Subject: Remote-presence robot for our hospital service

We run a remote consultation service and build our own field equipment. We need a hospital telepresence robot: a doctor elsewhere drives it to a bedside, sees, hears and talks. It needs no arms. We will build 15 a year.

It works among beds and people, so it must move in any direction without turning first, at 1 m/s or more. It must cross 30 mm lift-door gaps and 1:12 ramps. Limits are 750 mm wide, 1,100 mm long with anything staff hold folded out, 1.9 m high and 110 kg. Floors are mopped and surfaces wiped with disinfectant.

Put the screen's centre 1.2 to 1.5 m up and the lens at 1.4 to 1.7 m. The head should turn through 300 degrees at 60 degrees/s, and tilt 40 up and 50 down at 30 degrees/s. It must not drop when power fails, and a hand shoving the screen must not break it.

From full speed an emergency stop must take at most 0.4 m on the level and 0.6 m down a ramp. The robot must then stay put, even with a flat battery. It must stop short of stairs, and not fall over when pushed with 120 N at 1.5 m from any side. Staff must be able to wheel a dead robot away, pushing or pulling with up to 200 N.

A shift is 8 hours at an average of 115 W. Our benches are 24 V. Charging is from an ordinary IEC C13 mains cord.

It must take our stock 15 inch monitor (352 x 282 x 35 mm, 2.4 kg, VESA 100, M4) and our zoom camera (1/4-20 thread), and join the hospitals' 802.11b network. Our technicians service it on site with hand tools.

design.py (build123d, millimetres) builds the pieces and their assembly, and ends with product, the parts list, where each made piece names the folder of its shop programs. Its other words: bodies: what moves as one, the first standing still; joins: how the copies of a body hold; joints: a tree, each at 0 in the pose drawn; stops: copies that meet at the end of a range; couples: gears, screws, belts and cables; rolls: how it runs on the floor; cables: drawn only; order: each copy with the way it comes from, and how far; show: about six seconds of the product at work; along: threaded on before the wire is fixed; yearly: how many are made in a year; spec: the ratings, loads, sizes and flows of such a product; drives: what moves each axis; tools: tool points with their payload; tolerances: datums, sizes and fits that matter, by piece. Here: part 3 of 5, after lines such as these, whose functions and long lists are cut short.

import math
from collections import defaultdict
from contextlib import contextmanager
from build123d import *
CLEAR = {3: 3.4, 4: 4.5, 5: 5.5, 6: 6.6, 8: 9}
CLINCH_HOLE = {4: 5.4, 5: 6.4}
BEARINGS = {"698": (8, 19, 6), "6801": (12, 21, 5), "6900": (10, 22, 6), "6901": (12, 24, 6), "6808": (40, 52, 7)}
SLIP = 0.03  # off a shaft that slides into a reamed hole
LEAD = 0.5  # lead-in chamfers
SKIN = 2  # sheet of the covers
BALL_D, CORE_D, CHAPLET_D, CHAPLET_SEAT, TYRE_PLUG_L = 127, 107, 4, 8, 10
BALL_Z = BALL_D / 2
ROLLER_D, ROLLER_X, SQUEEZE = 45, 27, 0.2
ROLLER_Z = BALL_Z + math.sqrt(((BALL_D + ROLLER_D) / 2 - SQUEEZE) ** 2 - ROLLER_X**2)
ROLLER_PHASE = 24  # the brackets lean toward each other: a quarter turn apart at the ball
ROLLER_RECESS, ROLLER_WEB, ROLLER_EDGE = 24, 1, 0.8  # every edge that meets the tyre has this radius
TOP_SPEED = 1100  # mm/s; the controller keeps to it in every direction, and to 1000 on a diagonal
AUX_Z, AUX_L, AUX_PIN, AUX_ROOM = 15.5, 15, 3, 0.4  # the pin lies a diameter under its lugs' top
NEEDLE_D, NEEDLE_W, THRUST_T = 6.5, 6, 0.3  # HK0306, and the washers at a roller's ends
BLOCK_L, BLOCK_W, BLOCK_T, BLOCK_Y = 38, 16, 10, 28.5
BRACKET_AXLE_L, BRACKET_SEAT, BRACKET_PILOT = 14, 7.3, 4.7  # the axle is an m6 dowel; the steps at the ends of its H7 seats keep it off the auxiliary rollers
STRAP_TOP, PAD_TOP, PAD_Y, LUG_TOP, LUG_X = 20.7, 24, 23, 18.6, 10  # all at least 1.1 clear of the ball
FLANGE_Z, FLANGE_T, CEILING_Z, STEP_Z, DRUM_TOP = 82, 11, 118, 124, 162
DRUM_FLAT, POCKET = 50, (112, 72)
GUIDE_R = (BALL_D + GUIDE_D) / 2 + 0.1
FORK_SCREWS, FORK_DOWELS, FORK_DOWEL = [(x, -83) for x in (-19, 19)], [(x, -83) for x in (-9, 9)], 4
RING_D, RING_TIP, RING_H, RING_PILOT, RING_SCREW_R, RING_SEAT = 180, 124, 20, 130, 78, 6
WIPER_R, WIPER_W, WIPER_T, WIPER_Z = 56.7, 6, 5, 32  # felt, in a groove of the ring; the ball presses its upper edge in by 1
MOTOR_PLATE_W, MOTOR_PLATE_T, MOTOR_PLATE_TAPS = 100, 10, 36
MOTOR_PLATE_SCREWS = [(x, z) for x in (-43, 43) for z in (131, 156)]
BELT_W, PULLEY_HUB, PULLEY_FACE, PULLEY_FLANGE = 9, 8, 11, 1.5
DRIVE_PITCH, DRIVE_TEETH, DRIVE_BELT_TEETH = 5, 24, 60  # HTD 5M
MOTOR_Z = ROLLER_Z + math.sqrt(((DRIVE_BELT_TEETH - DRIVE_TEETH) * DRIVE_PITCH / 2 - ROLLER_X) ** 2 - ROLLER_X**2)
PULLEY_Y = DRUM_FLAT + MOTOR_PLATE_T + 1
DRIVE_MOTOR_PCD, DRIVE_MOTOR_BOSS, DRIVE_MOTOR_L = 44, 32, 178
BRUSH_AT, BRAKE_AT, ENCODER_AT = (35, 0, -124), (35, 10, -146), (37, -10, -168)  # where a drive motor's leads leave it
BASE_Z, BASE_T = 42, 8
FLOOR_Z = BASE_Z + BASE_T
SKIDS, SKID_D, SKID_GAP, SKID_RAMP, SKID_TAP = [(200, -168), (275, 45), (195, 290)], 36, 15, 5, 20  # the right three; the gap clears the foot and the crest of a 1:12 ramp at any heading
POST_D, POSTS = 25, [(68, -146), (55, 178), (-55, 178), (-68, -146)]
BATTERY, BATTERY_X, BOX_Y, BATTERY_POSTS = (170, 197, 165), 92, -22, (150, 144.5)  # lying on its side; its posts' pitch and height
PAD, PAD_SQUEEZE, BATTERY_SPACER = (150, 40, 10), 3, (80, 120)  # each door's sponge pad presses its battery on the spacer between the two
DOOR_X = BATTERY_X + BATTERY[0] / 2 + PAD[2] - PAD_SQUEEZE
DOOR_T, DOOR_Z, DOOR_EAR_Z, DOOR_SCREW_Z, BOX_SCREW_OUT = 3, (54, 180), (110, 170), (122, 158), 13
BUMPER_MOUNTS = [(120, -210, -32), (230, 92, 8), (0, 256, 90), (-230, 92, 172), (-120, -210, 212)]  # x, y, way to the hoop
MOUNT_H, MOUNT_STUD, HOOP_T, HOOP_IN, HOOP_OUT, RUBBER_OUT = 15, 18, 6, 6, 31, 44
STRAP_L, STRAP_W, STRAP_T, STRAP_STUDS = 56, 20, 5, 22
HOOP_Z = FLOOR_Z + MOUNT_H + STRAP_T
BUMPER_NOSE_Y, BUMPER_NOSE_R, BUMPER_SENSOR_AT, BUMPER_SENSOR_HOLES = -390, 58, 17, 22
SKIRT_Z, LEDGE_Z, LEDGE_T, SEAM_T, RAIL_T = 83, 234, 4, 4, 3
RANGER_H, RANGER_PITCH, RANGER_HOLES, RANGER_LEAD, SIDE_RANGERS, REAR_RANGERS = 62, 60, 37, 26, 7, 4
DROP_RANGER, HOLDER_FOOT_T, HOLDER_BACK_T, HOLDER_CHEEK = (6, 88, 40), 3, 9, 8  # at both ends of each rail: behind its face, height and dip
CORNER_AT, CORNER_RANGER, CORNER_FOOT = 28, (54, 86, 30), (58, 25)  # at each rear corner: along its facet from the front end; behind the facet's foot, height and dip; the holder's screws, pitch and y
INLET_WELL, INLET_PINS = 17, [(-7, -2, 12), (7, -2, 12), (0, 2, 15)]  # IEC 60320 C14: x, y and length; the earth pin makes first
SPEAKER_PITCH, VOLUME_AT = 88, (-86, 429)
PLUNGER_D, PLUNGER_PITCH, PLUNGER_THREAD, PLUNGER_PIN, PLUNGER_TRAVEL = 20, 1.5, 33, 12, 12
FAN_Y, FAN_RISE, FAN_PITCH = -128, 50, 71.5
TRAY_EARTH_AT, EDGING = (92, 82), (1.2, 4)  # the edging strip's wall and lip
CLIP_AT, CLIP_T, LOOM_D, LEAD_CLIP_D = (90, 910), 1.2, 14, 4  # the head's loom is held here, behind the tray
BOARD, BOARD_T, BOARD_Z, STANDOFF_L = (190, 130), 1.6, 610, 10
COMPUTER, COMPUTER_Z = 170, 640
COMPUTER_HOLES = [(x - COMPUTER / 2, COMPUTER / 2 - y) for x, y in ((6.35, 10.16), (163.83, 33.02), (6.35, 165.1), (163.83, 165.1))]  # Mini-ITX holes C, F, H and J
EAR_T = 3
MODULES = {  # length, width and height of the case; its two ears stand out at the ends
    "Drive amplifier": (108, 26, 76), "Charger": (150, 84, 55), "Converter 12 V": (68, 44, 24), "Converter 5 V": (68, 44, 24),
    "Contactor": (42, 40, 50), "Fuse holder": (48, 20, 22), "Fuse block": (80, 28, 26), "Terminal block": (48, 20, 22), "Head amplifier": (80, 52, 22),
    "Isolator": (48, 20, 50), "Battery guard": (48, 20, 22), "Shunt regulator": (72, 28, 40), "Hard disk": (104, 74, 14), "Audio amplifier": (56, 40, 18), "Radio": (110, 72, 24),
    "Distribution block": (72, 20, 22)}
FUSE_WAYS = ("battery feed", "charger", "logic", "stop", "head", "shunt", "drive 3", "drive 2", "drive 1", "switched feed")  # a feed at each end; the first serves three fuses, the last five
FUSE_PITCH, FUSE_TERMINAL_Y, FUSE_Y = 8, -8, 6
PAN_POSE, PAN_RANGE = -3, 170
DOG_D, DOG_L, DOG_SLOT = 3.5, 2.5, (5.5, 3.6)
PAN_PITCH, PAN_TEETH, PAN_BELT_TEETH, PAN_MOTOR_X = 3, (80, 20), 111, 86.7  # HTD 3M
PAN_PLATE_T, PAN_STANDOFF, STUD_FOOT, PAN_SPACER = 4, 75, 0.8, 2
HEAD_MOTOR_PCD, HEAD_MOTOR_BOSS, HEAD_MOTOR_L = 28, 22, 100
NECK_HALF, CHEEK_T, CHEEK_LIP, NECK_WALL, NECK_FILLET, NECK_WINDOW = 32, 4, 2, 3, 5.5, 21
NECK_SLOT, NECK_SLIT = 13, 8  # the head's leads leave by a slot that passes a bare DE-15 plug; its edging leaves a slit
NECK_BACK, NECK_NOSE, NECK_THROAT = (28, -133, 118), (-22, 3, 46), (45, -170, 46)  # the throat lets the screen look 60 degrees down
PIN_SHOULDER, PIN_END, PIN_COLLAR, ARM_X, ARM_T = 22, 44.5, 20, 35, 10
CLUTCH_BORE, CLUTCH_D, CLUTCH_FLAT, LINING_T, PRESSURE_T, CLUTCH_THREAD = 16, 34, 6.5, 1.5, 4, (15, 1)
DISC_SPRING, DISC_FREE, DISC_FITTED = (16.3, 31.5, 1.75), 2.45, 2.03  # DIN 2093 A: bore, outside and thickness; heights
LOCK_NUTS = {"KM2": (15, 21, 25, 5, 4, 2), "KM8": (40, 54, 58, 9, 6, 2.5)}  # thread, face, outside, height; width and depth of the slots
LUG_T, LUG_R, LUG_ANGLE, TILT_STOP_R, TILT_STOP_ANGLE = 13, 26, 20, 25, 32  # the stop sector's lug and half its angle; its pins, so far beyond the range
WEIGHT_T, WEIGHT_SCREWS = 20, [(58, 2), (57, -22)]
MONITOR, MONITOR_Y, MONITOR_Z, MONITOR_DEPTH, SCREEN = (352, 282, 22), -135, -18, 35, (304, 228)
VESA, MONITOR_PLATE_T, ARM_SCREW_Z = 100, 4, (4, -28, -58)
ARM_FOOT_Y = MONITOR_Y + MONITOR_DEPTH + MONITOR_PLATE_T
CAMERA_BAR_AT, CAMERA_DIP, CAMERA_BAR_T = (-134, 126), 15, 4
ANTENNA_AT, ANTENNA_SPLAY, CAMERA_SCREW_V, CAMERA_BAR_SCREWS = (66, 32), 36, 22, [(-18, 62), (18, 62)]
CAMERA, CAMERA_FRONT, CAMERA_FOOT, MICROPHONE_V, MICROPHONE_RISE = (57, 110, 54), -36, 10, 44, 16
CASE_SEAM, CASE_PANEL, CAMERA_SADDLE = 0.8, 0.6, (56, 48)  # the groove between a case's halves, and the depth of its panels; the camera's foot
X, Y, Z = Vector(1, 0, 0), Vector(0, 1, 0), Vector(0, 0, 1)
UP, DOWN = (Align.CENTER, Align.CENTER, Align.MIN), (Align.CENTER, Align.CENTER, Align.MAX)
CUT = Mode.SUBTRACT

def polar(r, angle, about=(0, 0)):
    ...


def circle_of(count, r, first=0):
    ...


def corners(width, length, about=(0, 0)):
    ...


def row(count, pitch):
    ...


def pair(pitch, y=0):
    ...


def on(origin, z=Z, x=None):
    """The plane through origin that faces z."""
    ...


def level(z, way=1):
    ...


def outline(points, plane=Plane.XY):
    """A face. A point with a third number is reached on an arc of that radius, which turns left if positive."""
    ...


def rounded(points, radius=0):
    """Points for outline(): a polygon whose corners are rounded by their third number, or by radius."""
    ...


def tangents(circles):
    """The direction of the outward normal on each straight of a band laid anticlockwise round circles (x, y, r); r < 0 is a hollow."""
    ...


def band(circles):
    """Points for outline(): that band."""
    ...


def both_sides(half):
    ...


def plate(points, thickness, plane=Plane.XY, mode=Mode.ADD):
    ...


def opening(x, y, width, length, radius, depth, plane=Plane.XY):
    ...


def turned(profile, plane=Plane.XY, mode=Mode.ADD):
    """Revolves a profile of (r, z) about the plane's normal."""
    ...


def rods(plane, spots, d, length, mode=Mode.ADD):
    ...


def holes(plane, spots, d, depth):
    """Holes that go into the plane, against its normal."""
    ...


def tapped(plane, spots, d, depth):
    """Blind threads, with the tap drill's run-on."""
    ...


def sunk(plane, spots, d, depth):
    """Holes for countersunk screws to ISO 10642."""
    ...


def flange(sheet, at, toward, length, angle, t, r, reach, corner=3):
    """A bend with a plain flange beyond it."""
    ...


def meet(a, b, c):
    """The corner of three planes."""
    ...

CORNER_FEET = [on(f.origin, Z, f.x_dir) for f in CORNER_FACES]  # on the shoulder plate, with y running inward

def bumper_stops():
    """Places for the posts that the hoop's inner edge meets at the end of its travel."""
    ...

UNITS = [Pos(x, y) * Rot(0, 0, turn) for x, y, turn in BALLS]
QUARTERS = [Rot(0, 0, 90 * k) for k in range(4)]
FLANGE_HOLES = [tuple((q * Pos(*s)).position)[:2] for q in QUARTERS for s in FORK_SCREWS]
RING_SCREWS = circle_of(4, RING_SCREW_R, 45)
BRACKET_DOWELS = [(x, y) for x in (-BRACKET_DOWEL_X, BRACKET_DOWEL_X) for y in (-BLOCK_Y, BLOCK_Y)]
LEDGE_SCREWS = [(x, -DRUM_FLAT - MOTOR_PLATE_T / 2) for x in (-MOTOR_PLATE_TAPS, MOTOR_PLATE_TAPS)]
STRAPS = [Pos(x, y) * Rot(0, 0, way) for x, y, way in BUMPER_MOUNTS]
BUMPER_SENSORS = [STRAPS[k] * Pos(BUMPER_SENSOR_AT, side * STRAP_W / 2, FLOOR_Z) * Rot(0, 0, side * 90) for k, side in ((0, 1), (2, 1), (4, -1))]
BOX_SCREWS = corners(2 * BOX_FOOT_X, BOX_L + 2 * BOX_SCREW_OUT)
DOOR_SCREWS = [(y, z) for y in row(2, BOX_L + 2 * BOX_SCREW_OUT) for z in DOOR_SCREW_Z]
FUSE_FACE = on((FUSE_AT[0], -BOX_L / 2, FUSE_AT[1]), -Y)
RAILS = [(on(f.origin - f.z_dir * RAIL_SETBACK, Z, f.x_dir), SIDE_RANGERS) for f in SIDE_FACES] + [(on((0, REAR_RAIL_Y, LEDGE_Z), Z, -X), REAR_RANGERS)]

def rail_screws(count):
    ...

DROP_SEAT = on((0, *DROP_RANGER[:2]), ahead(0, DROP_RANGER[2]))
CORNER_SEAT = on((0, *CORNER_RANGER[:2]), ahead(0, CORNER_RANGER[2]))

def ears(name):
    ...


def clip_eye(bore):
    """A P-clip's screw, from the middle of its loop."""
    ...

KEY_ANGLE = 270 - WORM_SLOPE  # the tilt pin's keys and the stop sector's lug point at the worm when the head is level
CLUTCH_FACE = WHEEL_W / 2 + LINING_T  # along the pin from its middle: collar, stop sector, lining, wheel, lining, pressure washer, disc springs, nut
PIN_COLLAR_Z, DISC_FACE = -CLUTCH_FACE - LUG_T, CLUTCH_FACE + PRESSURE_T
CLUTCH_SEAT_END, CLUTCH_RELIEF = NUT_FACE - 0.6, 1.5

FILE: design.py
def tilt_pin_profile(stock=0):
    """With stock, it is the blank that is ground. M15 x 1 beyond the clutch's seat, for a KM2 lock nut."""
    r, seat, crest = BEARINGS["6901"][0] / 2, (CLUTCH_BORE - SLIP) / 2 + stock, CLUTCH_THREAD[0] / 2
    root, start = crest - 0.75, CLUTCH_SEAT_END + CLUTCH_RELIEF
    end = [(0, PIN_END), (r - LEAD, PIN_END), (r + stock, PIN_END - LEAD - stock), (r + stock, PIN_SHOULDER), (root, PIN_SHOULDER)]
    screw_end = [(crest, PIN_SHOULDER - 0.75), (crest, start), (root, start), (root, CLUTCH_SEAT_END)]
    middle = [(seat, CLUTCH_SEAT_END), (seat, PIN_COLLAR_Z), (PIN_COLLAR / 2, PIN_COLLAR_Z), (PIN_COLLAR / 2, 1 - PIN_SHOULDER)]
    return end + screw_end + middle + [(a, -b) for a, b in end[::-1]]


KEYS = [(-CLUTCH_FACE - LUG_T / 2, 12, 5, 5), *[(side * (ARM_X + 8), 16, 4, 3.5) for side in (1, -1)]]  # the keyways' middle, length, width and floor
SECTOR_KEYWAY, ARM_KEYWAY = 10.3, 7.8  # from the bore's middle to the keyway's floor


def make_tilt_pin():
    """Three keyways to DIN 6885 and the pressure washer's flat, in one line. The arms' keyways run out, for square-ended keys"""
    with BuildPart() as part:
        turned(tilt_pin_profile())
        plate(corners(4, CLUTCH_BORE, (CLUTCH_FLAT + 2, 0)), PIN_SHOULDER - CLUTCH_FACE + LEAD, level(CLUTCH_FACE - LEAD), CUT)
        for at, length, width, floor in KEYS:
            with BuildSketch(on((floor, 0, at), X, Z)) as way:
                SlotOverall(length, width)
            extrude(way.sketch, amount=4, mode=CUT)
        for way in (-1, 1):
            tapped(level(way * PIN_END, way), [(0, 0)], 4, 10)
    return part.part


def make_stop_sector():
    """Keyed to the tilt pin inside the neck, out of a finger's reach. Its lug meets a sleeved pin at each end, and its face is one of the clutch's two"""
    with BuildPart() as part:
        with BuildSketch() as shape:
            Circle(CLUTCH_D / 2)
            add(outline([(0, 0), polar(LUG_R, -LUG_ANGLE), (*polar(LUG_R, LUG_ANGLE), LUG_R)]))
            fillet([v for v in shape.vertices() if 0 < v.X < CLUTCH_D / 2 and v.Y], 3.2)
            fillet(shape.vertices().group_by(Axis.X)[-1], 1)
        extrude(amount=LUG_T)
        holes(level(LUG_T), [(0, 0)], CLUTCH_BORE, LUG_T)
        plate(corners(SECTOR_KEYWAY, KEYS[0][2], (SECTOR_KEYWAY / 2, 0)), LUG_T, mode=CUT)
    return part.part


def make_pressure_washer():
    """The clutch's other face; it slides along the tilt pin's flat"""
    r, flat = CLUTCH_BORE / 2 + 0.1, CLUTCH_FLAT + 0.1
    y = math.sqrt(r**2 - flat**2)
    with BuildPart() as part:
        Cylinder(CLUTCH_D / 2, PRESSURE_T, align=UP)
        plate([(flat, y), (-r, 0, r), (flat, -y, r)], PRESSURE_T, mode=CUT)
    return part.part


def make_tilt_arm():
    """From the monitor plate past the pin to the counterweight; x = 0 is its middle"""
    face, foot = on((-ARM_T / 2, 0, 0), X, Y), ARM_FOOT_Y
    with BuildPart() as part:
        plate(rounded([(foot, 14, 0), (foot, -68, 0), (foot + 17, -68, 5), (foot + 17, -14), (45, -14), (45, -34), (70, -34), (70, 14)], 8), ARM_T, face)
        holes(face.offset(ARM_T), [(0, 0)], BEARINGS["6901"][0], ARM_T)
        plate(corners(ARM_KEYWAY, KEYS[1][2], (ARM_KEYWAY / 2, 0)), ARM_T, Plane(face.location * Rot(0, 0, KEY_ANGLE)), CUT)
        holes(face.offset(ARM_T), WEIGHT_SCREWS, 6, ARM_T)
        tapped(on((0, foot, 0), -Y), [(0, z) for z in ARM_SCREW_Z], 4, 10)
    return part.part


def make_counterweight():
    """Kidney-shaped"""
    with BuildPart() as part:
        with BuildSketch(on((-WEIGHT_T / 2, 0, 0), X, Y)):
            SlotArc(Edge.make_three_point_arc(WEIGHT_SCREWS[0], WEIGHT_SCREWS[1], (40, -74)), 36)
        extrude(amount=WEIGHT_T)
        holes(on((WEIGHT_T / 2, 0, 0), X, Y), WEIGHT_SCREWS, CLEAR[6], WEIGHT_T)
    return part.part


MONITOR_BACK = on((0, MONITOR_Y + MONITOR_DEPTH, 0), -Y)
CAMERA_BAR = Plane(Pos(0, *CAMERA_BAR_AT) * Rot(CAMERA_DIP, 0, 0))
ARM_SCREWS = [(side * (ARM_X + ARM_T / 2), z) for side in (-1, 1) for z in ARM_SCREW_Z]


def make_monitor_plate():
    """VESA 100; its tongue carries the camera bar"""
    t, r = MONITOR_PLATE_T, 5
    sheet = MONITOR_BACK.offset(-t)
    top = meet(Plane.YZ, sheet.offset(-r), CAMERA_BAR.offset(-r - t)).Z
    with BuildPart() as part:
        plate(rounded(both_sides([(62, -80), (62, 44), (30, 76), (30, top, 0)]), 8), t, sheet)
        flange(sheet, (0, top), 90, 60, 90 - CAMERA_DIP, t, r, 28, 5)
        holes(MONITOR_BACK, corners(VESA, VESA, (0, MONITOR_Z)), CLEAR[4], t)
        sunk(MONITOR_BACK, ARM_SCREWS, 4, t)
        holes(CAMERA_BAR, CAMERA_BAR_SCREWS, CLEAR[4], t)
    return part.part


def make_camera_bar():
    top = level(CAMERA_BAR_T)
    with BuildPart() as part:
        plate(rounded(both_sides([(90, 0, 12), (90, 48, 12), (30, 48), (30, 71)]), 5), CAMERA_BAR_T)
        holes(top, both_sides([ANTENNA_AT]), 6.5, CAMERA_BAR_T)  # SMA bulkheads
        holes(top, [(0, CAMERA_SCREW_V)], CLEAR[6], CAMERA_BAR_T)  # 1/4-20 camera screw
        holes(top, CAMERA_BAR_SCREWS, 4, CAMERA_BAR_T)
    return part.part


def make_microphone_holder():
    with BuildPart() as part:
        plate([(-15.5, 0), (15.5, 0), (14.5, MICROPHONE_RISE), (-14.5, MICROPHONE_RISE, 14.5)], 28, on((0, 28, 0), -Y))
        holes(on((0, 0, MICROPHONE_RISE), -Y), [(0, 0)], 18.3, 28)
    return part.part


# ---------------------------------------------------------------- bought parts

def hexagon(across):
    return circle_of(6, across / math.sqrt(3))


def screw(head, d, length, key, socket_top, socket_depth):
    with BuildPart() as part:
        turned([(0, -length), (0.38 * d, -length), (d / 2, 0.12 * d - length), *head])
        plate(hexagon(key), socket_depth, level(socket_top - socket_depth), CUT)
    return part.part


def make_cap_screw(d, length):
    head, key = {3: (5.5, 2.5), 4: (7, 3), 5: (8.5, 4), 6: (10, 5), 8: (13, 6)}[d]
    return screw([(d / 2, 0), (head / 2, 0), (head / 2, d), (0, d)], d, length, key, d, d / 2)


def make_button_screw(d, length):
    head, high, key = {3: (5.7, 1.65, 2), 4: (7.6, 2.2, 2.5), 5: (9.5, 2.75, 3), 6: (10.5, 3.3, 4), 6.35: (11.1, 3.35, 4), 8: (14, 4.4, 5)}[d]
    return screw([(d / 2, 0), (head / 2, 0), (head / 2, 0.15 * high), (0.62 * key, high, 0.6 * head), (0, high)], d, length, key, high, 0.6 * high)


def make_countersunk_screw(d, length):
    return screw([(d / 2, -0.62 * d), (1.12 * d, 0), (0, 0)], d, length, {4: 2.5, 5: 3, 8: 5}[d], 0, 0.4 * d)


def make_set_screw(d, length):
    return screw([(d / 2, 0), (0, 0)], d, length, {3: 1.5, 4: 2, 5: 2.5, 8: 4}[d], 0, 0.4 * d)


def make_dog_point_screw(d, length):
    with BuildPart() as part:
        turned([(0, -length), (DOG_D / 2, -length), (DOG_D / 2, DOG_L - length), (d / 2, DOG_L + 0.7 - length), (d / 2, 0), (0, 0)])
        plate(hexagon(d / 2), 0.4 * d, level(0, -1), CUT)
    return part.part


def make_hexagon_screw(d, length):
    with BuildPart() as part:
        turned([(0, -length), (0.38 * d, -length), (d / 2, 0.12 * d - length), (d / 2, 0), (0, 0)])
        plate(hexagon(1.6 * d), 0.7 * d)
    return part.part


def make_nylon_insert_nut(d):
    across, body, high = {3: (5.5, 2.4, 4), 4: (7, 3.2, 5), 8: (13, 6.8, 9.2)}[d]
    with BuildPart() as part:
        plate(hexagon(across), body)
        turned([(0, body), (0.47 * across, body), (0.4 * across, high), (0, high)])
        holes(level(high), [(0, 0)], d, high)
    return part.part


def make_nut(d, across, high):
    with BuildPart() as part:
        plate(hexagon(across), high)
        holes(level(high), [(0, 0)], d, high)
    return part.part


def make_clinch_nut(d):
    shank, body = CLINCH_HOLE[d] / 2, {4: 7.9, 5: 8.7}[d] / 2
    with BuildPart() as part:
        turned([(d / 2, -0.9), (shank, -0.9), (shank, 0), (body, 0), (body, 2), (d / 2, 2)])
    return part.part


def make_ring(bore, d, high):
    with BuildPart() as part:
        turned(corners((d - bore) / 2, high, ((d + bore) / 4, high / 2)))
    return part.part


def make_dowel(d, length):
    r, tip = d / 2, d / 10
    with BuildPart() as part:
        turned([(0, 0), (r - tip, 0), (r, tip), (r, length - tip), (r - tip, length), (0, length)])
    return part.part


def make_stud(d, length):
    with BuildPart() as part:
        Cylinder(d / 2, length, align=DOWN)
    return part.part


def make_clinch_stud(d, length):
    with BuildPart() as part:
        turned([(0, 0), (d / 2, 0), (d / 2, length - 0.12 * d), (0.38 * d, length), (0, length)])
    return part.part


def make_tapping_screw(d, length):
    with BuildPart() as part:
        turned([(0, -length), (0.3, -length), (d / 2, 0.8 * d - length), (d / 2, 0), (0.95 * d, 0), (0.95 * d, 0.48 * d), (0.62 * d, 0.83 * d), (0, 0.83 * d)])
        for size in ((d, 0.6), (0.6, d)):
            plate(corners(*size), 1.4, level(0.83 * d, -1), CUT)
    return part.part


def make_plunger_body():
    """The hexagon's underside lies on z = 0."""
    with BuildPart() as part:
        turned([(0, -PLUNGER_THREAD), (PLUNGER_D / 2 - 0.9, -PLUNGER_THREAD), (PLUNGER_D / 2, 0.9 - PLUNGER_THREAD), (PLUNGER_D / 2, 0), (0, 0)])
        plate(hexagon(22), 10)
        holes(level(10), [(0, 0)], PLUNGER_PIN + 0.06, PLUNGER_THREAD + 10)
    return part.part


def make_plunger_pin():
    """With its knob, and sprung out."""
    r, tip = PLUNGER_PIN / 2, -PLUNGER_THREAD - PLUNGER_TRAVEL
    with BuildPart() as part:
        turned([(0, tip), (r - 1, tip), (r, tip + 1), (r, 10.3), (10.2, 10.3), (15.5, 28, -20), (15.3, 34.6, 6), (0, 42.3, 19)])
    return part.part


def make_weld_stud():
    with BuildPart() as part:
        turned([(0, 0), (3.25, 0), (3.25, STUD_FOOT), (2.5, STUD_FOOT), (2.5, 12), (0, 12)])
    return part.part


def make_flange_nut(d):
    across, rim = {5: (8, 11.8), 6: (10, 14.2)}[d]
    with BuildPart() as part:
        plate(hexagon(across), d)
        Cylinder(rim / 2, 1, align=UP)
        holes(level(d), [(0, 0)], d, d)
    return part.part


def make_key(width, length):
    with BuildPart() as part:
        with BuildSketch():
            SlotOverall(length, width)
        extrude(amount=width)
    return part.part


def make_inner_ring(size):
    bore, d, width = BEARINGS[size]
    return make_ring(bore, bore + 0.32 * (d - bore), width)


def make_outer_ring(size):
    bore, d, width = BEARINGS[size]
    return make_ring(bore + 0.32 * (d - bore) + 0.1, d, width)


def make_hexagon_standoff(d, length):
    with BuildPart() as part:
        plate(hexagon(8), length)
        holes(level(length), [(0, 0)], d, 14)
        holes(level(0, -1), [(0, 0)], d, 14)
    return part.part


def make_board_standoff():
    with BuildPart() as part:
        plate(hexagon(5.5), STANDOFF_L)
        rods(level(0), [(0, 0)], 3, -5)
        holes(level(STANDOFF_L), [(0, 0)], 3, 7)
    return part.part


TOOTH = {5: (0.57, 1.17, 2.16, 1.62, 1.15), 3: (0.38, 0.82, 1.25, 0.98, 0.7)}  # HTD: pitch line above the tips, back above it, depth, half widths of a groove


def pitch_radius(pitch, teeth):
    return pitch * teeth / (2 * math.pi)


def make_pulley(pitch, teeth, bore, hub, screw_d, flanged=True):
    """The hub's end lies on z = 0; a groove and the set screw point along x."""
    under, _, depth, top, bottom = TOOTH[pitch]
    r, length = pitch_radius(pitch, teeth) - under, PULLEY_HUB + PULLEY_FACE + 2 * PULLEY_FLANGE
    grooves = [polar(at, k * 360 / teeth + math.degrees(side / at)) for k in range(teeth) for at, side in ((r, -top), (r - depth, -bottom), (r - depth, bottom), (r, top))]
    with BuildPart() as part:
        plate(grooves, PULLEY_FACE, level(PULLEY_HUB + PULLEY_FLANGE))
        Cylinder(hub / 2, PULLEY_HUB, align=UP)
        for z in (PULLEY_HUB, length - PULLEY_FLANGE):
            rods(level(z), [(0, 0)], 2 * r + 5 if flanged else hub, PULLEY_FLANGE)
        holes(level(length), [(0, 0)], bore, length)
        holes(on((hub / 2, 0, PULLEY_HUB / 2), X), [(0, 0)], screw_d, hub / 2)
    return part.part


def make_belt(pitch, wheels, first):
    """Round wheels (x, y, teeth) listed anticlockwise, with a tooth in the first wheel at the angle first."""
    under, back, depth, top, bottom = TOOTH[pitch]
    circles = [(x, y, pitch_radius(pitch, n)) for x, y, n in wheels]
    ways, runs = tangents(circles), []
    for k, c in enumerate(circles):
        after = circles[(k + 1) % len(circles)]
        runs += [(c, ways[k - 1], True, math.radians((ways[k] - ways[k - 1]) % 360) * c[2]), (c, ways[k], False, math.dist(polar(c[2], ways[k], c), polar(after[2], ways[k], after)))]
    length = sum(run[3] for run in runs)
    count, start = round(length / pitch), math.radians((first - ways[-1]) % 360) * circles[0][2]

    def point(s, inward):
        s %= length
        for c, way, curved, reach in runs:
            if s <= reach:
                return polar(c[2] - inward, way + math.degrees(s / c[2]), c) if curved else polar(s, way + 90, polar(c[2] - inward, way, c))
            s -= reach

    shape = ((0.15 - top, under), (0.3 - bottom, under + depth - 0.2), (bottom - 0.3, under + depth - 0.2), (top - 0.15, under))
    with BuildPart() as part:
        plate(band([(x, y, r + back) for x, y, r in circles]), BELT_W, level(-BELT_W / 2))
        plate([point(start + k * length / count + s, inward) for k in range(count) for s, inward in shape], BELT_W, level(-BELT_W / 2), CUT)
    return part.part


def make_drive_belt():
    return make_belt(DRIVE_PITCH, [(0, MOTOR_Z, DRIVE_TEETH), (-ROLLER_X, ROLLER_Z, DRIVE_TEETH), (ROLLER_X, ROLLER_Z, DRIVE_TEETH)], 90)


def make_pan_belt():
    return make_belt(PAN_PITCH, [(0, 0, PAN_TEETH[0]), (PAN_MOTOR_X, 0, PAN_TEETH[1])], 180 + PAN_POSE)


def make_drive_motor():
    """Gearhead, servo motor, brush caps, brake and encoder; the face lies on z = 0 and x is up."""
    brake, tail = BRUSH_AT[2] - 8, 20 - DRIVE_MOTOR_L
    with BuildPart() as part:
        turned([(0, -10), (6.03, -10), (6.03, 4), (DRIVE_MOTOR_BOSS / 2, 4), (DRIVE_MOTOR_BOSS / 2, 0), (28.5, 0), (28.5, -38), (27, -40), (27, brake + 16), (25, brake + 15),
                (25, brake), (26.5, brake - 1), (26.5, tail + 1), (25, tail), (0, tail)])
        plate([(0, -22), (27, -22), (27, 22), (0, 22), (0, -22, 22)], 20, level(-DRIVE_MOTOR_L))
        for x, y, z in (BRAKE_AT, ENCODER_AT):
            plate(corners(20, 14, (x - 10, y)), 8, level(z - 4))
        for way in (-1, 1):
            rods(on((way * (BRUSH_AT[0] - 15), 0, BRUSH_AT[2]), X * way), [(0, 0)], 13, 15)
        holes(level(0), circle_of(4, DRIVE_MOTOR_PCD / 2, 45), 5, 12)
    return part.part


def make_motor_shaft(d, length):
    with BuildPart() as part:
        turned([(0, -9.5), (d / 2, -9.5), (d / 2, length - LEAD), (d / 2 - LEAD, length), (0, length)])
        plate(corners(2, d, (d / 2, 0)), length, level(5), CUT)
    return part.part


def make_head_motor():
    with BuildPart() as part:
        turned([(0, -10), (4.03, -10), (4.03, 2.5), (HEAD_MOTOR_BOSS / 2, 2.5), (HEAD_MOTOR_BOSS / 2, 0), (18, 0), (18, -34), (17.5, -34), (17.5, 14 - HEAD_MOTOR_L), (15, 14 - HEAD_MOTOR_L), (15, -HEAD_MOTOR_L), (0, -HEAD_MOTOR_L)])
        holes(level(0), circle_of(4, HEAD_MOTOR_PCD / 2), 3, 7)
    return part.part


def make_coupling():
    with BuildPart() as part:
        turned([(4, 0), (9.5, 0), (9.5, 8), (8, 8), (8, 16), (9.5, 16), (9.5, 24), (4, 24)])
        holes(on((-9.5, 0, 0), -X, Z), [(4.5, 0), (19.5, 0)], 4, 9.5)
    return part.part

def make_lock_nut(size):
    d, face, outside, high, slot, depth = LOCK_NUTS[size]
    with BuildPart() as part:
        turned([(d / 2, 0), (face / 2, 0), (outside / 2, 2), (outside / 2, high), (d / 2, high)])
        with PolarLocations(outside / 2, 4):
            Box(2 * depth, slot, 2 * high, mode=CUT)
    return part.part


def make_disc_spring():
    """As it is pressed; its inner edge stands on z = 0."""
    bore, d, t = DISC_SPRING
    with BuildPart() as part:
        turned([(bore / 2, 0), (d / 2, DISC_FITTED - t), (d / 2, DISC_FITTED), (bore / 2, t)])
    return part.part


def make_rail_grommet():
    with BuildPart() as part:
        turned([(4, -RAIL_T - 2), (5.5, -RAIL_T - 2), (6.6, -RAIL_T), (6, -RAIL_T), (6, 0), (8, 0), (8, 2), (4, 2)])
    return part.part


def make_edging(width, length, radius, t):
    """A U of soft strip round an opening in a plate that lies from z = 0 to t."""
    wall, lip = EDGING
    with BuildPart() as part:
        plate(rounded(corners(width + 2 * lip, length + 2 * lip), radius + lip), t + 2 * wall, level(-wall))
        opening(0, 0, width + 4 * lip, length + 4 * lip, radius, t)
        plate(rounded(corners(width, length), radius), t)
        opening(0, 0, width - 2 * wall, length - 2 * wall, radius - wall, t + 2 * wall, level(-wall))
    return part.part


def make_neck_edging():
    """A U of soft strip round the slot in the neck's nose. It pads the head's leads, and keeps a finger off the tilt's gears"""
    (wall, lip), outer = EDGING, NECK_NOSE[2] - CHEEK_LIP
    inner, back = outer - NECK_WALL, (NECK_SLOT - NECK_SLIT) / 2
    with BuildPart() as part:
        for lap, low, high in ((lip, inner - wall, inner), (0, inner, outer), (lip, outer, outer + wall)):
            x, y = NECK_WINDOW + lap, NECK_SLOT / 2 + lap
            under, top = math.sqrt(low**2 - y**2), math.sqrt(high**2 - y**2)
            plate([(-y, under), (y, under, -low), (y, top), (-y, top, high)], 2 * x, on((-x, 0, 0), X, Y))
        opening(0, 0, 2 * (NECK_WINDOW - back), NECK_SLIT, 1, NECK_NOSE[2])
    return part.part


def make_cable_clip(bore):
    """The cables run along y, and the screw stands at +x."""
    r = bore / 2 + CLIP_T
    with BuildPart() as part:
        rods(on((0, 5, r), -Y), [(0, 0)], 2 * r, 10)
        plate(rounded([(0, -5, 0), (bore / 2 + 13, -5), (bore / 2 + 13, 5), (0, 5, 0)], 4), 2 * CLIP_T)
        holes(on((0, -5, r), -Y), [(0, 0)], bore, 10)
        holes(level(2 * CLIP_T), [clip_eye(bore)], 4.4, 2 * CLIP_T)
    return part.part


def make_earth_terminal():
    """A crimp ring for M5; its lead leaves along x."""
    with BuildPart() as part:
        Cylinder(4.75, 0.8, align=UP)
        plate(corners(8, 3.4, (4, 0)), 0.8)
        rods(on((7.3, 0, 2), X), [(0, 0)], 4.9, 10.5)
        holes(level(0.8), [(0, 0)], 5.3, 0.8)
    return part.part


def make_grommet():
    with BuildPart() as part:
        turned([(1.9, -CHEEK_T - 1.5), (5, -CHEEK_T - 1.5), (5, -CHEEK_T), (4, -CHEEK_T), (4, 0), (5, 0), (5, 1.5), (3, 2), (2.6, 14), (1.9, 14)])
    return part.part


def make_home_sensor():
    with BuildPart() as part:
        turned([(0, 0), (4, 0), (4, -30), (2.5, -32), (0, -32)][::-1])
    return part.part


def make_bumper_mount():
    with BuildPart() as part:
        Cylinder(10, MOUNT_H, align=UP)
        rods(level(-MOUNT_STUD), [(0, 0)], 6, MOUNT_H + 2 * MOUNT_STUD)
    return part.part


def make_bumper_sensor():
    """It looks up at the edge of one of the hoop's straps."""
    with BuildPart() as part:
        plate(rounded(corners(BUMPER_SENSOR_HOLES + 8, 12), 3), EAR_T)
        plate(corners(12, 10), 12)
        holes(level(12), [(-3, 0), (3, 0)], 3, 1)
        holes(level(EAR_T), pair(BUMPER_SENSOR_HOLES), 3.2, EAR_T)
    return part.part


def make_ranger(depth):
    """Sharp GP2D12 or GP2Y0A02: it looks along z, and its plug points to -y."""
    with BuildPart() as part:
        plate(band([(-RANGER_HOLES / 2, 0, 3.75), (RANGER_HOLES / 2, 0, 3.75)]), 1.5)
        plate(corners(29.5, 13), 6.3)
        plate(corners(28, 8.4), depth)
        plate(corners(10, 6, (0, -9.5)), 4.5)
        holes(level(depth), [(-9.5, 0), (8, 0)], 6, 1)
        holes(level(1.5), [(x, 0) for x in row(2, RANGER_HOLES)], 3.2, 1.5)
    return part.part


def make_battery():
    with BuildPart() as part:
        Box(*BATTERY, align=UP)
        fillet(part.edges(), 3)
        rods(on(X * BATTERY[0] / 2, X), pair(*BATTERY_POSTS), 16, 12)  # posts, lugs and boots
        opening(0, 46, 110, 44, 8, 22, on(X * (BATTERY[0] / 2 - 22), X))  # the lid's handle, which it is drawn out by
        rods(on((BATTERY[0] / 2 - 4.5, -56, 46), Y), [(0, 0)], 8, 112)
    return part.part


def make_pad(width, length, high):
    with BuildPart() as part:
        Box(width, length, high, align=UP)
    return part.part


def make_module(name):
    """A cased unit on two ears, with its terminals along the top and fins if it runs warm."""
    length, width, high = MODULES[name]
    with BuildPart() as part:
        plate(rounded(corners(length + 22, min(width, 26)), 3), EAR_T)
        plate(rounded(corners(length, width), 3), high - 8)
        plate(corners(length - 10, 10), high)
        holes(level(high), [(x, 0) for x in row(int(length / 14), 10)], 4, 3)
        if width > 42 and high > 20:
            for y in (-0.36 * width, -0.22 * width, 0.22 * width, 0.36 * width):
                plate(corners(length - 10, 2, (0, y)), high - 2)
        holes(level(EAR_T), ears(name), CLEAR[4], EAR_T)
    return part.part


def fuse_way(name):
    return row(len(FUSE_WAYS), FUSE_PITCH)[FUSE_WAYS.index(name)]


def make_fuse_block():
    """A terminal for each feed and each way, a blade fuse beside each way, and a wall between the two bus bars."""
    length, width, high = MODULES["Fuse block"]
    with BuildPart() as part:
        plate(rounded(corners(length + 22, width - 2), 3), EAR_T)
        plate(rounded(corners(length, width), 3), high - 8)
        plate(corners(length, 8, (0, FUSE_TERMINAL_Y)), high)
        plate(corners(1.5, 18, (fuse_way("stop") + FUSE_PITCH / 2, FUSE_Y - 1)), high)
        for name in FUSE_WAYS[1:-1]:
            plate(corners(3.8, 11, (fuse_way(name), FUSE_Y)), high)
        holes(level(high), [(fuse_way(name), FUSE_TERMINAL_Y) for name in FUSE_WAYS], 4, 3)
        holes(level(EAR_T), ears("Fuse block"), CLEAR[4], EAR_T)
    return part.part


def make_computer():
    """A Mini-ITX board with its heat sink, memory and the sockets along its top edge."""
    with BuildPart() as part:
        plate(corners(COMPUTER, COMPUTER), 1.6)
        plate(corners(140, 22, (0, COMPUTER / 2 - 11)), 26)
        plate(corners(130, 6, (0, -60)), 30)
        plate(corners(52, 10, (-30, -78)), 14)
        plate(corners(64, 64, (10, 0)), 6)
        for x in row(7, 10):
            plate(corners(2, 64, (10 + x, 0)), 28)
        holes(level(1.6), COMPUTER_HOLES, 4, 1.6)
    return part.part


def make_fan_frame():
    with BuildPart() as part:
        plate(rounded(corners(80, 80), 4), 25)
        holes(level(25), [(0, 0)], 76.4, 25)
        holes(level(25), corners(FAN_PITCH, FAN_PITCH), 4.3, 25)
        Cylinder(17.5, 3, align=UP)
        for size in ((78, 4), (4, 78)):
            plate(corners(*size), 3)
    return part.part


def make_fan_rotor():
    with BuildPart() as part:
        rods(level(3), [(0, 0)], 35, 21)
        with Locations(*[Rot(0, 0, k * 360 / 7) * Pos(26, 0, 14) * Rot(50, 0, 0) for k in range(7)]):
            Box(21, 20, 1.2)
    return part.part


def make_stop_body():
    with BuildPart() as part:
        turned([(0, -40), (11, -40), (11, 0), (14.75, 0), (14.75, 11), (0, 11)])
    return part.part


def make_stop_head():
    with BuildPart() as part:
        turned([(0, 11), (9, 11), (9, 20), (20, 20), (20, 33), (14, 39, 8), (0, 39)])
    return part.part


def make_power_switch():
    with BuildPart() as part:
        plate(corners(12, 13), 10, level(-SKIN - 10))
        turned([(0, -SKIN), (3, -SKIN), (3, 5), (1.4, 5), (2.4, 19), (0, 21, 2.4)])
    return part.part


def make_reset_button():
    with BuildPart() as part:
        turned([(0, -26), (7, -26), (7, -15), (8, -15), (8, 0), (9, 0), (9, 1.2), (8.2, 2), (6.3, 2), (6.3, -0.5), (6, -0.5), (6, 2.3), (0, 2.3)])
        for x in row(3, 4):
            plate(corners(0.5, 2.8, (x, 0)), 7, level(-33))
    return part.part


def make_inlet():
    floor = level(3 - INLET_WELL)
    with BuildPart() as part:
        plate(rounded(both_sides([(15.5, -12), (25, -4), (25, 4), (15.5, 12)]), 2), 3)
        plate(rounded(corners(27, 19.6), 2.5), 16, level(-16))
        plate(both_sides([(12, -8), (12, 3), (7, 8)]), INLET_WELL, floor, CUT)
        for x, y, length in INLET_PINS:
            plate(corners(2, 4, (x, y)), length + 10, floor.offset(-10))
        holes(level(3), [(-20, 0), (20, 0)], CLEAR[3], 3)
    return part.part


def make_speaker():
    """The flange's front lies on z = 0."""
    with BuildPart() as part:
        plate(rounded(corners(104, 104), 8), 3, level(-3))
        turned([(0, -40), (30, -40), (30, -24), (34, -22), (46, -3), (0, -3)])
        turned([(0, -13), (13, -17, -22), (41, -3), (47, -2), (47, 0), (0, 0)], mode=CUT)
        holes(level(0), corners(SPEAKER_PITCH, SPEAKER_PITCH), CLEAR[4], 3)
    return part.part


def make_potentiometer():
    with BuildPart() as part:
        turned([(0, -8.5), (8.25, -8.5), (8.25, 0), (3.5, 0), (3.5, 5), (0, 5)])
        plate(corners(14, 10, (0, 11)), 1.5, level(-4))
    return part.part


def make_potentiometer_shaft():
    with BuildPart() as part:
        rods(level(5), [(0, 0)], 6, 9)
    return part.part


def make_monitor_case():
    """The back lies on z = 0 and the screen looks along z."""
    width, high, rim = MONITOR
    with BuildPart() as part:
        plate(rounded(corners(width, high), 16), rim, level(MONITOR_DEPTH - rim))
        fillet(part.edges().group_by(Axis.Z)[-1] + part.edges().group_by(Axis.Z)[0], 3)
        seam = level(MONITOR_DEPTH - rim / 2)
        plate(corners(width, high), CASE_SEAM, seam, CUT)
        plate(rounded(corners(width - 2 * CASE_SEAM, high - 2 * CASE_SEAM), 16 - CASE_SEAM), CASE_SEAM, seam)
        loft([outline(rounded(corners(width - a, high - a), 10), level(z)) for a, z in ((64, 0), (52, MONITOR_DEPTH - rim))])
        loft([outline(corners(SCREEN[0] + a, SCREEN[1] + a), level(z)) for a, z in ((6, MONITOR_DEPTH - 4), (14, MONITOR_DEPTH))], mode=CUT)
        plate(corners(SCREEN[0] + 17, SCREEN[1] + 17), 7.5, level(MONITOR_DEPTH - 11.5), CUT)
        holes(level(0, -1), corners(VESA, VESA), 4, 10)
    return part.part


def make_monitor_screen():
    with BuildPart() as part:
        plate(corners(SCREEN[0] + 14, SCREEN[1] + 14), 6, level(MONITOR_DEPTH - 10))
    return part.part


def make_monitor_gasket():
    """The screen's bed"""
    with BuildPart() as part:
        plate(corners(SCREEN[0] + 17, SCREEN[1] + 17), 1.5, level(MONITOR_DEPTH - 11.5))
        plate(corners(*SCREEN), 1.5, level(MONITOR_DEPTH - 11.5), CUT)
    return part.part


def make_camera():
    """Its foot stands on z = 0, and it looks along -y."""
    width, length, high = CAMERA
    section = lambda w, h, y, r: outline(rounded(corners(w, h), r), on((0, CAMERA_FRONT + y, CAMERA_FOOT + high / 2), -Y))
    with BuildPart() as part:
        loft([section(width - 5, high - 4, 0, 11), section(width, high, 14, 7), section(width, high, length - 6, 7), section(width - 5, high - 4, length, 7)], ruled=True)
        for side in (-1, 1):
            flank = on((side * width / 2, CAMERA_FRONT + length / 2, CAMERA_FOOT + high / 2), X * -side)
            plate(corners(length, CASE_SEAM), CASE_SEAM + 1, flank, CUT)
            opening(side * -4, 10.5, 70, 14, 3, CASE_PANEL, flank)
        opening(0, CAMERA_FRONT + 46, 36, 52, 3, CASE_PANEL, level(CAMERA_FOOT + high - CASE_PANEL))
        loft([outline(rounded(corners(CAMERA_SADDLE[0] - a, CAMERA_SADDLE[1], (0, CAMERA_SADDLE[1] / 2)), 4), level(z)) for a, z in ((0, 0), (6, CAMERA_FOOT + 4))])
        holes(level(0, -1), [(0, -CAMERA_SCREW_V)], 6.35, 8)
    return part.part


def make_lens_barrel():
    with BuildPart() as part:
        grip = [(r, z + step) for z in (23, 27, 31) for r, step in ((28, 0), (27.4, 0), (27.4, 1), (28, 1))]
        turned([(0, 0), (21, 0), (21, 8), (26, 14), (28, 20), *grip, (28, 36), (25.5, 36), (25.5, 33), (24, 33), (24, 30), (21.5, 30), (19, 28), (0, 28)])
    return part.part


def make_lens_glass():
    with BuildPart() as part:
        turned([(0, 28), (18.5, 28), (18.5, 29), (0, 33, 45)])
    return part.part


def make_microphone():
    with BuildPart() as part:
        turned([(0, -27), (9, -27), (9, -1), (7.5, 0.5), (6, 0.5), (6, -0.5), (0, -0.5)])
    return part.part


def make_antenna():
    """A hinged whip on an SMA bulkhead; it splays toward +x."""
    with BuildPart() as part:
        turned([(0, -10), (3.175, -10), (3.175, 0), (4.5, 0), (4.5, 5), (6.3, 6), (6.3, 20), (5.5, 20.5), (6.3, 21), (6.3, 36), (0, 36)])
        rods(on((0, 5, 37), -Y), [(0, 0)], 13, 10)
        turned([(0, 0), (5.5, 0), (6, 14), (4.5, 56), (2.8, 123), (3.8, 127), (3.8, 141), (0, 143)], Plane(Pos(0, 0, 37) * Rot(0, ANTENNA_SPLAY, 0)))
    return part.part


# ---------------------------------------------------------------- where the copies go, in the order of assembly

PLACES, BODIES, STEPS = defaultdict(list), defaultdict(list, base=[]), [[]]
JOINS, JOINTS, COUPLES, DRIVES, WHEELS = [], [], [], [], []
FLIP = Rot(180, 0, 0)


def spot(place):
    return place.location if isinstance(place, Plane) else place


def over(place, points):
    return [spot(place) * Pos(*p[:2]) for p in points]


def along(place, way):
    """A copy's own direction, in the robot's frame."""
    return [round(v, 6) + 0 for v in Plane(spot(place)).from_local_coords(way) - spot(place).position]


def put(name, place, body="base"):
    PLACES[name].append(spot(place))
    BODIES[body].append(f"{name}-{len(PLACES[name])}")
    return BODIES[body][-1]


def fit(name, places, travel=60, way=Z, body="base", joins=(), then=None):
    """Puts copies in, each from its own side way, which they reach from then. joins: (copy, how)."""
    steps, names = defaultdict(list), []
    for place in places if isinstance(places, list) else [places]:
        names.append(put(name, place, body))
        steps[tuple(along(place, way))].append(names[-1])
        JOINS.extend([names[-1], *join] for join in joins)
    STEPS[-1] += [{"put": copies, **({"path": [list(Vector(side) * travel), list(then)]} if then else {"from": list(side), "travel": travel})} for side, copies in steps.items()]
    return names if isinstance(places, list) else names[0]


def fit_unit(parts, place, travel=60, way=Z):
    """Puts in a bought unit whose parts (name, body) share one origin."""
    names = [put(name, place, body) for name, body in parts]
    STEPS[-1].append({"put": names, "from": along(place, way), "travel": travel})
    return names


def fit_bearing(size, place, fixed, turning, way=Z):
    return fit_unit([(f"Bearing {size} outer ring", fixed), (f"Bearing {size} inner ring", turning)], place, 12, way)


def wind(name, place, body="base", how="wound"):
    """A belt is slipped over its slackened pulleys, and a strip is pushed on along its edge: both stand as wound"""
    STEPS[-1].append({"put": [put(name, place, body)], "in_place": how})
    return BODIES[body][-1]


@contextmanager
def aside(name, *path):
    """What is built on the bench, and then comes in along a path."""
    STEPS.append([])
    yield
    STEPS[0].append({"group": name, "steps": STEPS.pop()})
    STEPS[-1].append({"put": [f"@{name}"], "path": [list(move) for move in path]})


def hinge(name, on_body, place, axis=Z, **words):
    JOINTS.append({"name": name, "type": "hinge", "on": on_body, "moves": name, "at": list(spot(place).position), "axis": along(place, axis), **words})


def fit_pulley(name, place, shaft_flat, set_screw, body):
    pulley = fit(name, place, 30, body=body)
    fit(set_screw, place * Pos(shaft_flat + int(set_screw.split("x")[1]), 0, PULLEY_HUB / 2) * Rot(0, 90, 0), 10, body=body)
    return pulley


def roller_bracket(name, frame):
    """A primary roller and two auxiliary ones in their frame; frame's y is the driven axis."""
    sides, spin = [frame * Rot(0, 90, 0), frame * Rot(0, -90, 0)], f"{name} primary"
    for k, side in enumerate(sides, 1):
        STEPS.append([])
        strap, small, axle = fit("Extension plate", side, body=name), f"{name} auxiliary {k}", side * Pos(0, 0, AUX_Z) * Rot(0, 90, 0)
        with aside(small, along(side, Z * 20)):
            spindle = fit("Auxiliary roller", axle, body=small)
            fit("Needle bearing", [end * Pos(0, 0, AUX_L / 2 - NEEDLE_W) for end in (axle, axle * FLIP)], 8, body=small, joins=[(spindle, "press")])
        for end in (axle, axle * FLIP):
            fit("Thrust washer", end * Pos(0, 0, AUX_L / 2), 12, -X, small)
        fit("Hardened dowel 3x22", side * Pos(-11, 0, AUX_Z) * Rot(0, 90, 0), 25, body=name, joins=[(strap, "press")])
        fit("Dowel 2.5x8", over(side * Pos(0, 0, PAD_TOP - 9), BRACKET_DOWELS), 10, body=name, joins=[(strap, "press")])
        if k == 1:
            fit("Hardened dowel 5x14", side * Pos(0, 0, -BRACKET_AXLE_L / 2), 20, -Z, name, [(strap, "press")])
        hinge(small, name, axle)
        STEPS[0].append({"group": f"{name} side {k}", "steps": STEPS.pop()})
    with aside(name, Z * 70):
        primary = fit("Primary roller", sides[0], body=spin)
        for side in sides:
            outer, _ = fit_bearing("6801", side * Pos(0, 0, ROLLER_WEB), spin, name)
            JOINS.append([outer, primary, "press"])
        for k, side in enumerate(sides, 1):
            STEPS[-1].append({"put": [f"@{name} side {k}"], "from": along(side, Z), "travel": 35})
            if k == 1:
                fit("End block", over(frame, [(0, -BLOCK_Y), (0, BLOCK_Y)]), 12, -X, name)
            fit("Nylon patch cap screw M3x6", over(side * Pos(0, 0, PAD_TOP - 3.2), [(0, -BLOCK_Y), (0, BLOCK_Y)]), 12, body=name)
    hinge(spin, name, frame, X)
    return primary


def ball_drive(k, unit):
    ball, motor = f"ball {k}", f"drive motor {k}"
    with aside(f"ball cage {k}", Z * 60):
        housing = fit("Ball housing", unit)
        for j, quarter in enumerate(QUARTERS, 1):
            axle = unit * quarter * Pos(0, -GUIDE_R, BALL_Z) * Rot(0, 90, 0)
            with aside(f"guide {k}.{j}", -Z * 40):
                fork = fit("Guide fork", unit * quarter)
                fit("Guide roller", axle, 30, X, f"guide {k}.{j}")
                fit("Dowel 6x50", axle * Pos(0, 0, -25), 52, joins=[(fork, "press")])
            dowels = fit("Dowel 4x16", over(unit * quarter * Pos(0, 0, FLANGE_Z + FLANGE_T - 16), FORK_DOWELS), 18, joins=[(housing, "press")])
            JOINS.append([dowels[0], fork, "press"])
            hinge(f"guide {k}.{j}", "base", axle)
    fit("Cap screw M5x50", over(unit * Pos(0, 0, FLANGE_Z + FLANGE_T), FLANGE_HOLES), 55)
    brackets = {f"bracket {k}.{j}": unit * Pos(side * ROLLER_X, 0, ROLLER_Z) * Rot(0, -side * ROLLER_PHASE, 0) for j, side in enumerate((-1, 1), 1)}
    rollers, hubs = {}, {}
    for name, frame in brackets.items():
        rollers[name] = roller_bracket(name, frame)
        outward = X * math.copysign(1, (unit.inverse() * frame).position.X)
        hubs[name] = frame * on((0, -PULLEY_Y, 0), -Y, outward).location
        for journal, way in (("Drive shaft", -Y), ("Idle pin", Y)):
            end = frame * on((0, 0, 0), way, outward).location
            outer, _ = fit_bearing("6900", end * Pos(0, 0, DRUM_FLAT - BEARINGS["6900"][2]), "base", name)
            JOINS.append([outer, housing, "press"])
            fit(journal, end, 35, body=name)
        fit("Nylon patch cap screw M4x12", over(frame * Pos(0, 0, BLOCK_W / 2), [(0, -BLOCK_Y), (0, BLOCK_Y)]), 16, body=name)
        hinge(name, "base", frame, Y)
    face = unit * on((0, -DRUM_FLAT, MOTOR_Z), -Y, Z).location
    with aside(f"motor plate {k}", along(unit, -Y * 40)):
        fit("Motor plate", unit)
        case, shaft = fit_unit([("Drive motor", "base"), ("Drive motor shaft", motor)], face, 40, -Z)
        fit("Washer M5", over(face * Pos(0, 0, MOTOR_PLATE_T), circle_of(4, DRIVE_MOTOR_PCD / 2, 45)), 5)
        fit("Nylon patch hexagon screw M5x20", over(face * Pos(0, 0, MOTOR_PLATE_T + 1), circle_of(4, DRIVE_MOTOR_PCD / 2, 45)), 25)
    fit("Nylon patch cap screw M5x16", over(unit * on((0, 5 - DRUM_FLAT - MOTOR_PLATE_T, 0), -Y).location, MOTOR_PLATE_SCREWS), 25)
    driver = fit_pulley("Drive pulley", face * Pos(0, 0, PULLEY_Y - DRUM_FLAT), 5, "Nylon patch set screw M5x8", motor)
    pulleys = {name: fit_pulley("Drive pulley", hub, 5, "Nylon patch set screw M5x8", name) for name, hub in hubs.items()}
    belt = wind("Drive belt", unit * on((0, -PULLEY_Y - PULLEY_HUB - PULLEY_FLANGE - PULLEY_FACE / 2, 0), -Y).location)
    centre = unit * Pos(0, 0, BALL_Z) * Rot(90, 0, 0)
    with aside(ball, -Z * 110):
        core, tyre = fit("Ball core", centre, body=ball), wind("Ball tyre", centre, ball, "poured")
        fit("Tyre plug", [end * Pos(0, 0, BALL_D / 2 - TYRE_PLUG_L - 0.05) for end in (centre, centre * FLIP)], 12, body=ball, joins=[(tyre, "glue")])
    JOINS.append([tyre, core, "overmould"])
    with aside(f"retainer {k}", -Z * 50):
        fit("Retainer ring", unit)
        wind("Ball wiper", unit * Pos(0, 0, WIPER_Z))
    fit("Nylon patch cap screw M5x12", [p * FLIP for p in over(unit * Pos(0, 0, BASE_Z - RING_SEAT), RING_SCREWS)], 25)
    hinge(ball, "base", centre, -Z)  # the ball also rolls freely across this, its driven turn
    hinge(motor, "base", face, -Z)
    first, second = brackets
    COUPLES.append({"follows": first, "drive": ball, "between": [rollers[first], tyre], "friction": True})
    COUPLES.append({"follows": motor, "drive": first, "between": [driver, pulleys[first]], "belt": belt})
    COUPLES.append({"follows": second, "drive": motor, "between": [pulleys[second], driver], "belt": belt})
    DRIVES.append({"joint": ball, "by": [case, shaft], "rated": 7.5, "peak": 11, "speed": round(math.degrees(TOP_SPEED / BALL_Z), -1), "brake": True})  # over the peak, the rollers slip
    WHEELS.append([ball, tyre])


def chassis():
    under, box, fuse = Pos(0, 0, BASE_Z), Pos(0, BOX_Y), Pos(0, BOX_Y) * FUSE_FACE.location
    floor = fit("Base plate", under)
    fit("Skid", over(Pos(), both_sides(SKIDS)), 20, -Z)
    fit("Nylon patch countersunk screw M8x25", over(level(FLOOR_Z), both_sides(SKIDS)), 30)
    fit("Bumper stop", over(level(FLOOR_Z), bumper_stops()), 30)
    fit("Cap screw M8x25", [p * FLIP for p in over(under, bumper_stops())], 30)
    for k, unit in enumerate(UNITS, 1):
        ball_drive(k, unit)
    fit("Battery spacer", box * Pos(0, 0, FLOOR_Z), joins=[(floor, "glue")])
    sides, doors = [box * Rot(0, 0, turn) for turn in (0, 180)], [on(X * DOOR_X, X).location, on(X * -DOOR_X, -X).location]
    for k, side in enumerate(sides, 1):
        with aside(f"battery wall {k}", along(side, Y * 30), Z * 200):
            wall = fit("Battery wall", side)
            eyes = [side * on((x * (DOOR_X - SKIN), DOOR_SCREWS[0][0], z), X * -x).location for x in (-1, 1) for z in DOOR_SCREW_Z]
            fit("Clinch nut M5", eyes + over(side * Pos(0, 0, FLOOR_Z + SKIN), BOX_SCREWS[:2]), 5, joins=[(wall, "press")])
            if k == 1:
                fit("Clinch stud M4x12", over(fuse * Pos(0, 0, -SKIN), ears("Fuse holder")), 14, -Z, joins=[(wall, "press")])
    fit("Nylon patch button screw M5x12", [p * FLIP for p in over(box * under, BOX_SCREWS)], 16)
    fit("Fuse holder", fuse, 12)
    fit("Nylon insert nut M4", over(fuse * Pos(0, 0, EAR_T), ears("Fuse holder")), 10)
    fit("Post", over(level(FLOOR_Z), POSTS))
    fit("Cap screw M8x25", [p * FLIP for p in over(under, POSTS)], 30)
    fit("Bumper mount", over(level(FLOOR_Z), BUMPER_MOUNTS), 25)
    fit("Flange nut M6", [p * FLIP for p in over(under, BUMPER_MOUNTS)], 14)
    fit("Bumper sensor", BUMPER_SENSORS)
    fit("Nylon patch cap screw M3x8", [p for sensor in BUMPER_SENSORS for p in over(sensor * Pos(0, 0, EAR_T), pair(BUMPER_SENSOR_HOLES))], 12)
    fit("Bumper strap", [strap * Pos(0, 0, HOOP_Z - STRAP_T) for strap in STRAPS], 20)
    fit("Flange nut M6", over(level(HOOP_Z), BUMPER_MOUNTS), 16)
    fit("Shoulder plate", Pos(), 260)
    fit("Nylon patch button screw M5x12", [p for unit in UNITS for p in over(unit * Pos(0, 0, LEDGE_Z), LEDGE_SCREWS)], 16)
    for k, (rail, count) in enumerate(RAILS, 1):
        angle = fit("Side ranger rail" if count == SIDE_RANGERS else "Rear ranger rail", rail)
        fit("Nylon patch button screw M4x8", over(rail.offset(RAIL_T), rail_screws(count)), 10)
        fit("Rail grommet", [rail.location * on((x, 0, RANGER_H - RANGER_LEAD), -Y).location for x in row(count - 2, RANGER_PITCH)], 8, joins=[(angle, "snap")])
        first, *rangers, last = [rail.location * on((x, 0, RANGER_H), -Y).location for x in row(count, RANGER_PITCH)]
        fit("Ranger", rangers, 20)
        fit("Nylon patch button screw M3x5", [p for ranger in rangers for p in over(ranger * Pos(0, 0, 1.5), pair(RANGER_HOLES))], 16)
        for j, holder in enumerate(over(rail, pair((count - 1) * RANGER_PITCH)), 1):
            with aside(f"drop ranger {k}.{j}", Z * 30):
                fit("Drop holder", holder)
                fit("Ranger", holder * DROP_SEAT.location, 8)
                fit("Tapping screw 2.9x9.5", over(holder * DROP_SEAT.offset(1.5).location, pair(RANGER_HOLES)), 12)
        fit("Nylon patch button screw M3x6", [p for foot in (first, last) for p in over(foot * Pos(0, 0, HOLDER_FOOT_T), pair(RANGER_HOLES))], 16)
    for k, foot in enumerate(CORNER_FEET, 1):
        with aside(f"corner ranger {k}", Z * 30):
            fit("Corner holder", foot)
            fit("Floor ranger", foot.location * CORNER_SEAT.location, 8)
            fit("Tapping screw 2.9x9.5", over(foot.location * CORNER_SEAT.offset(1.5).location, pair(RANGER_HOLES)), 12)
        fit("Nylon patch button screw M4x8", over(foot.offset(HOLDER_FOOT_T), pair(*CORNER_FOOT)), 10)
    fit("Battery", [side * Pos(BATTERY_X, 0, FLOOR_Z) for side in sides], 300, X, joins=[(floor, "rests")])  # each is then shut in, and pressed with about 400 N by its door's pad
    for k, door in enumerate(doors, 1):
        with aside(f"battery door {k}", along(door, Z * 100)):
            lid = fit("Battery door", box * door)
            fit("Battery pad", box * door * Pos(0, sum(DOOR_EAR_Z) / 2, -PAD[2]), 5, -Z, joins=[(lid, "glue")])
        fit("Nylon patch button screw M5x10", over(box * door * Pos(0, 0, DOOR_T), DOOR_SCREWS), 14)
    studs = [strap * Pos(STRAP_L, y, HOOP_Z) * FLIP for strap in STRAPS for y in row(2, STRAP_STUDS)]
    with aside("bumper", Z * 250):
        hoop = fit("Bumper hoop", level(HOOP_Z))
        fit("Weld stud", studs, 10, joins=[(hoop, "weld")])
        JOINS.append([wind("Bumper rubber", level(HOOP_Z + HOOP_T / 2)), hoop, "glue"])
    fit("Flange nut M5", [stud * Pos(0, 0, STRAP_T) for stud in studs], 12)
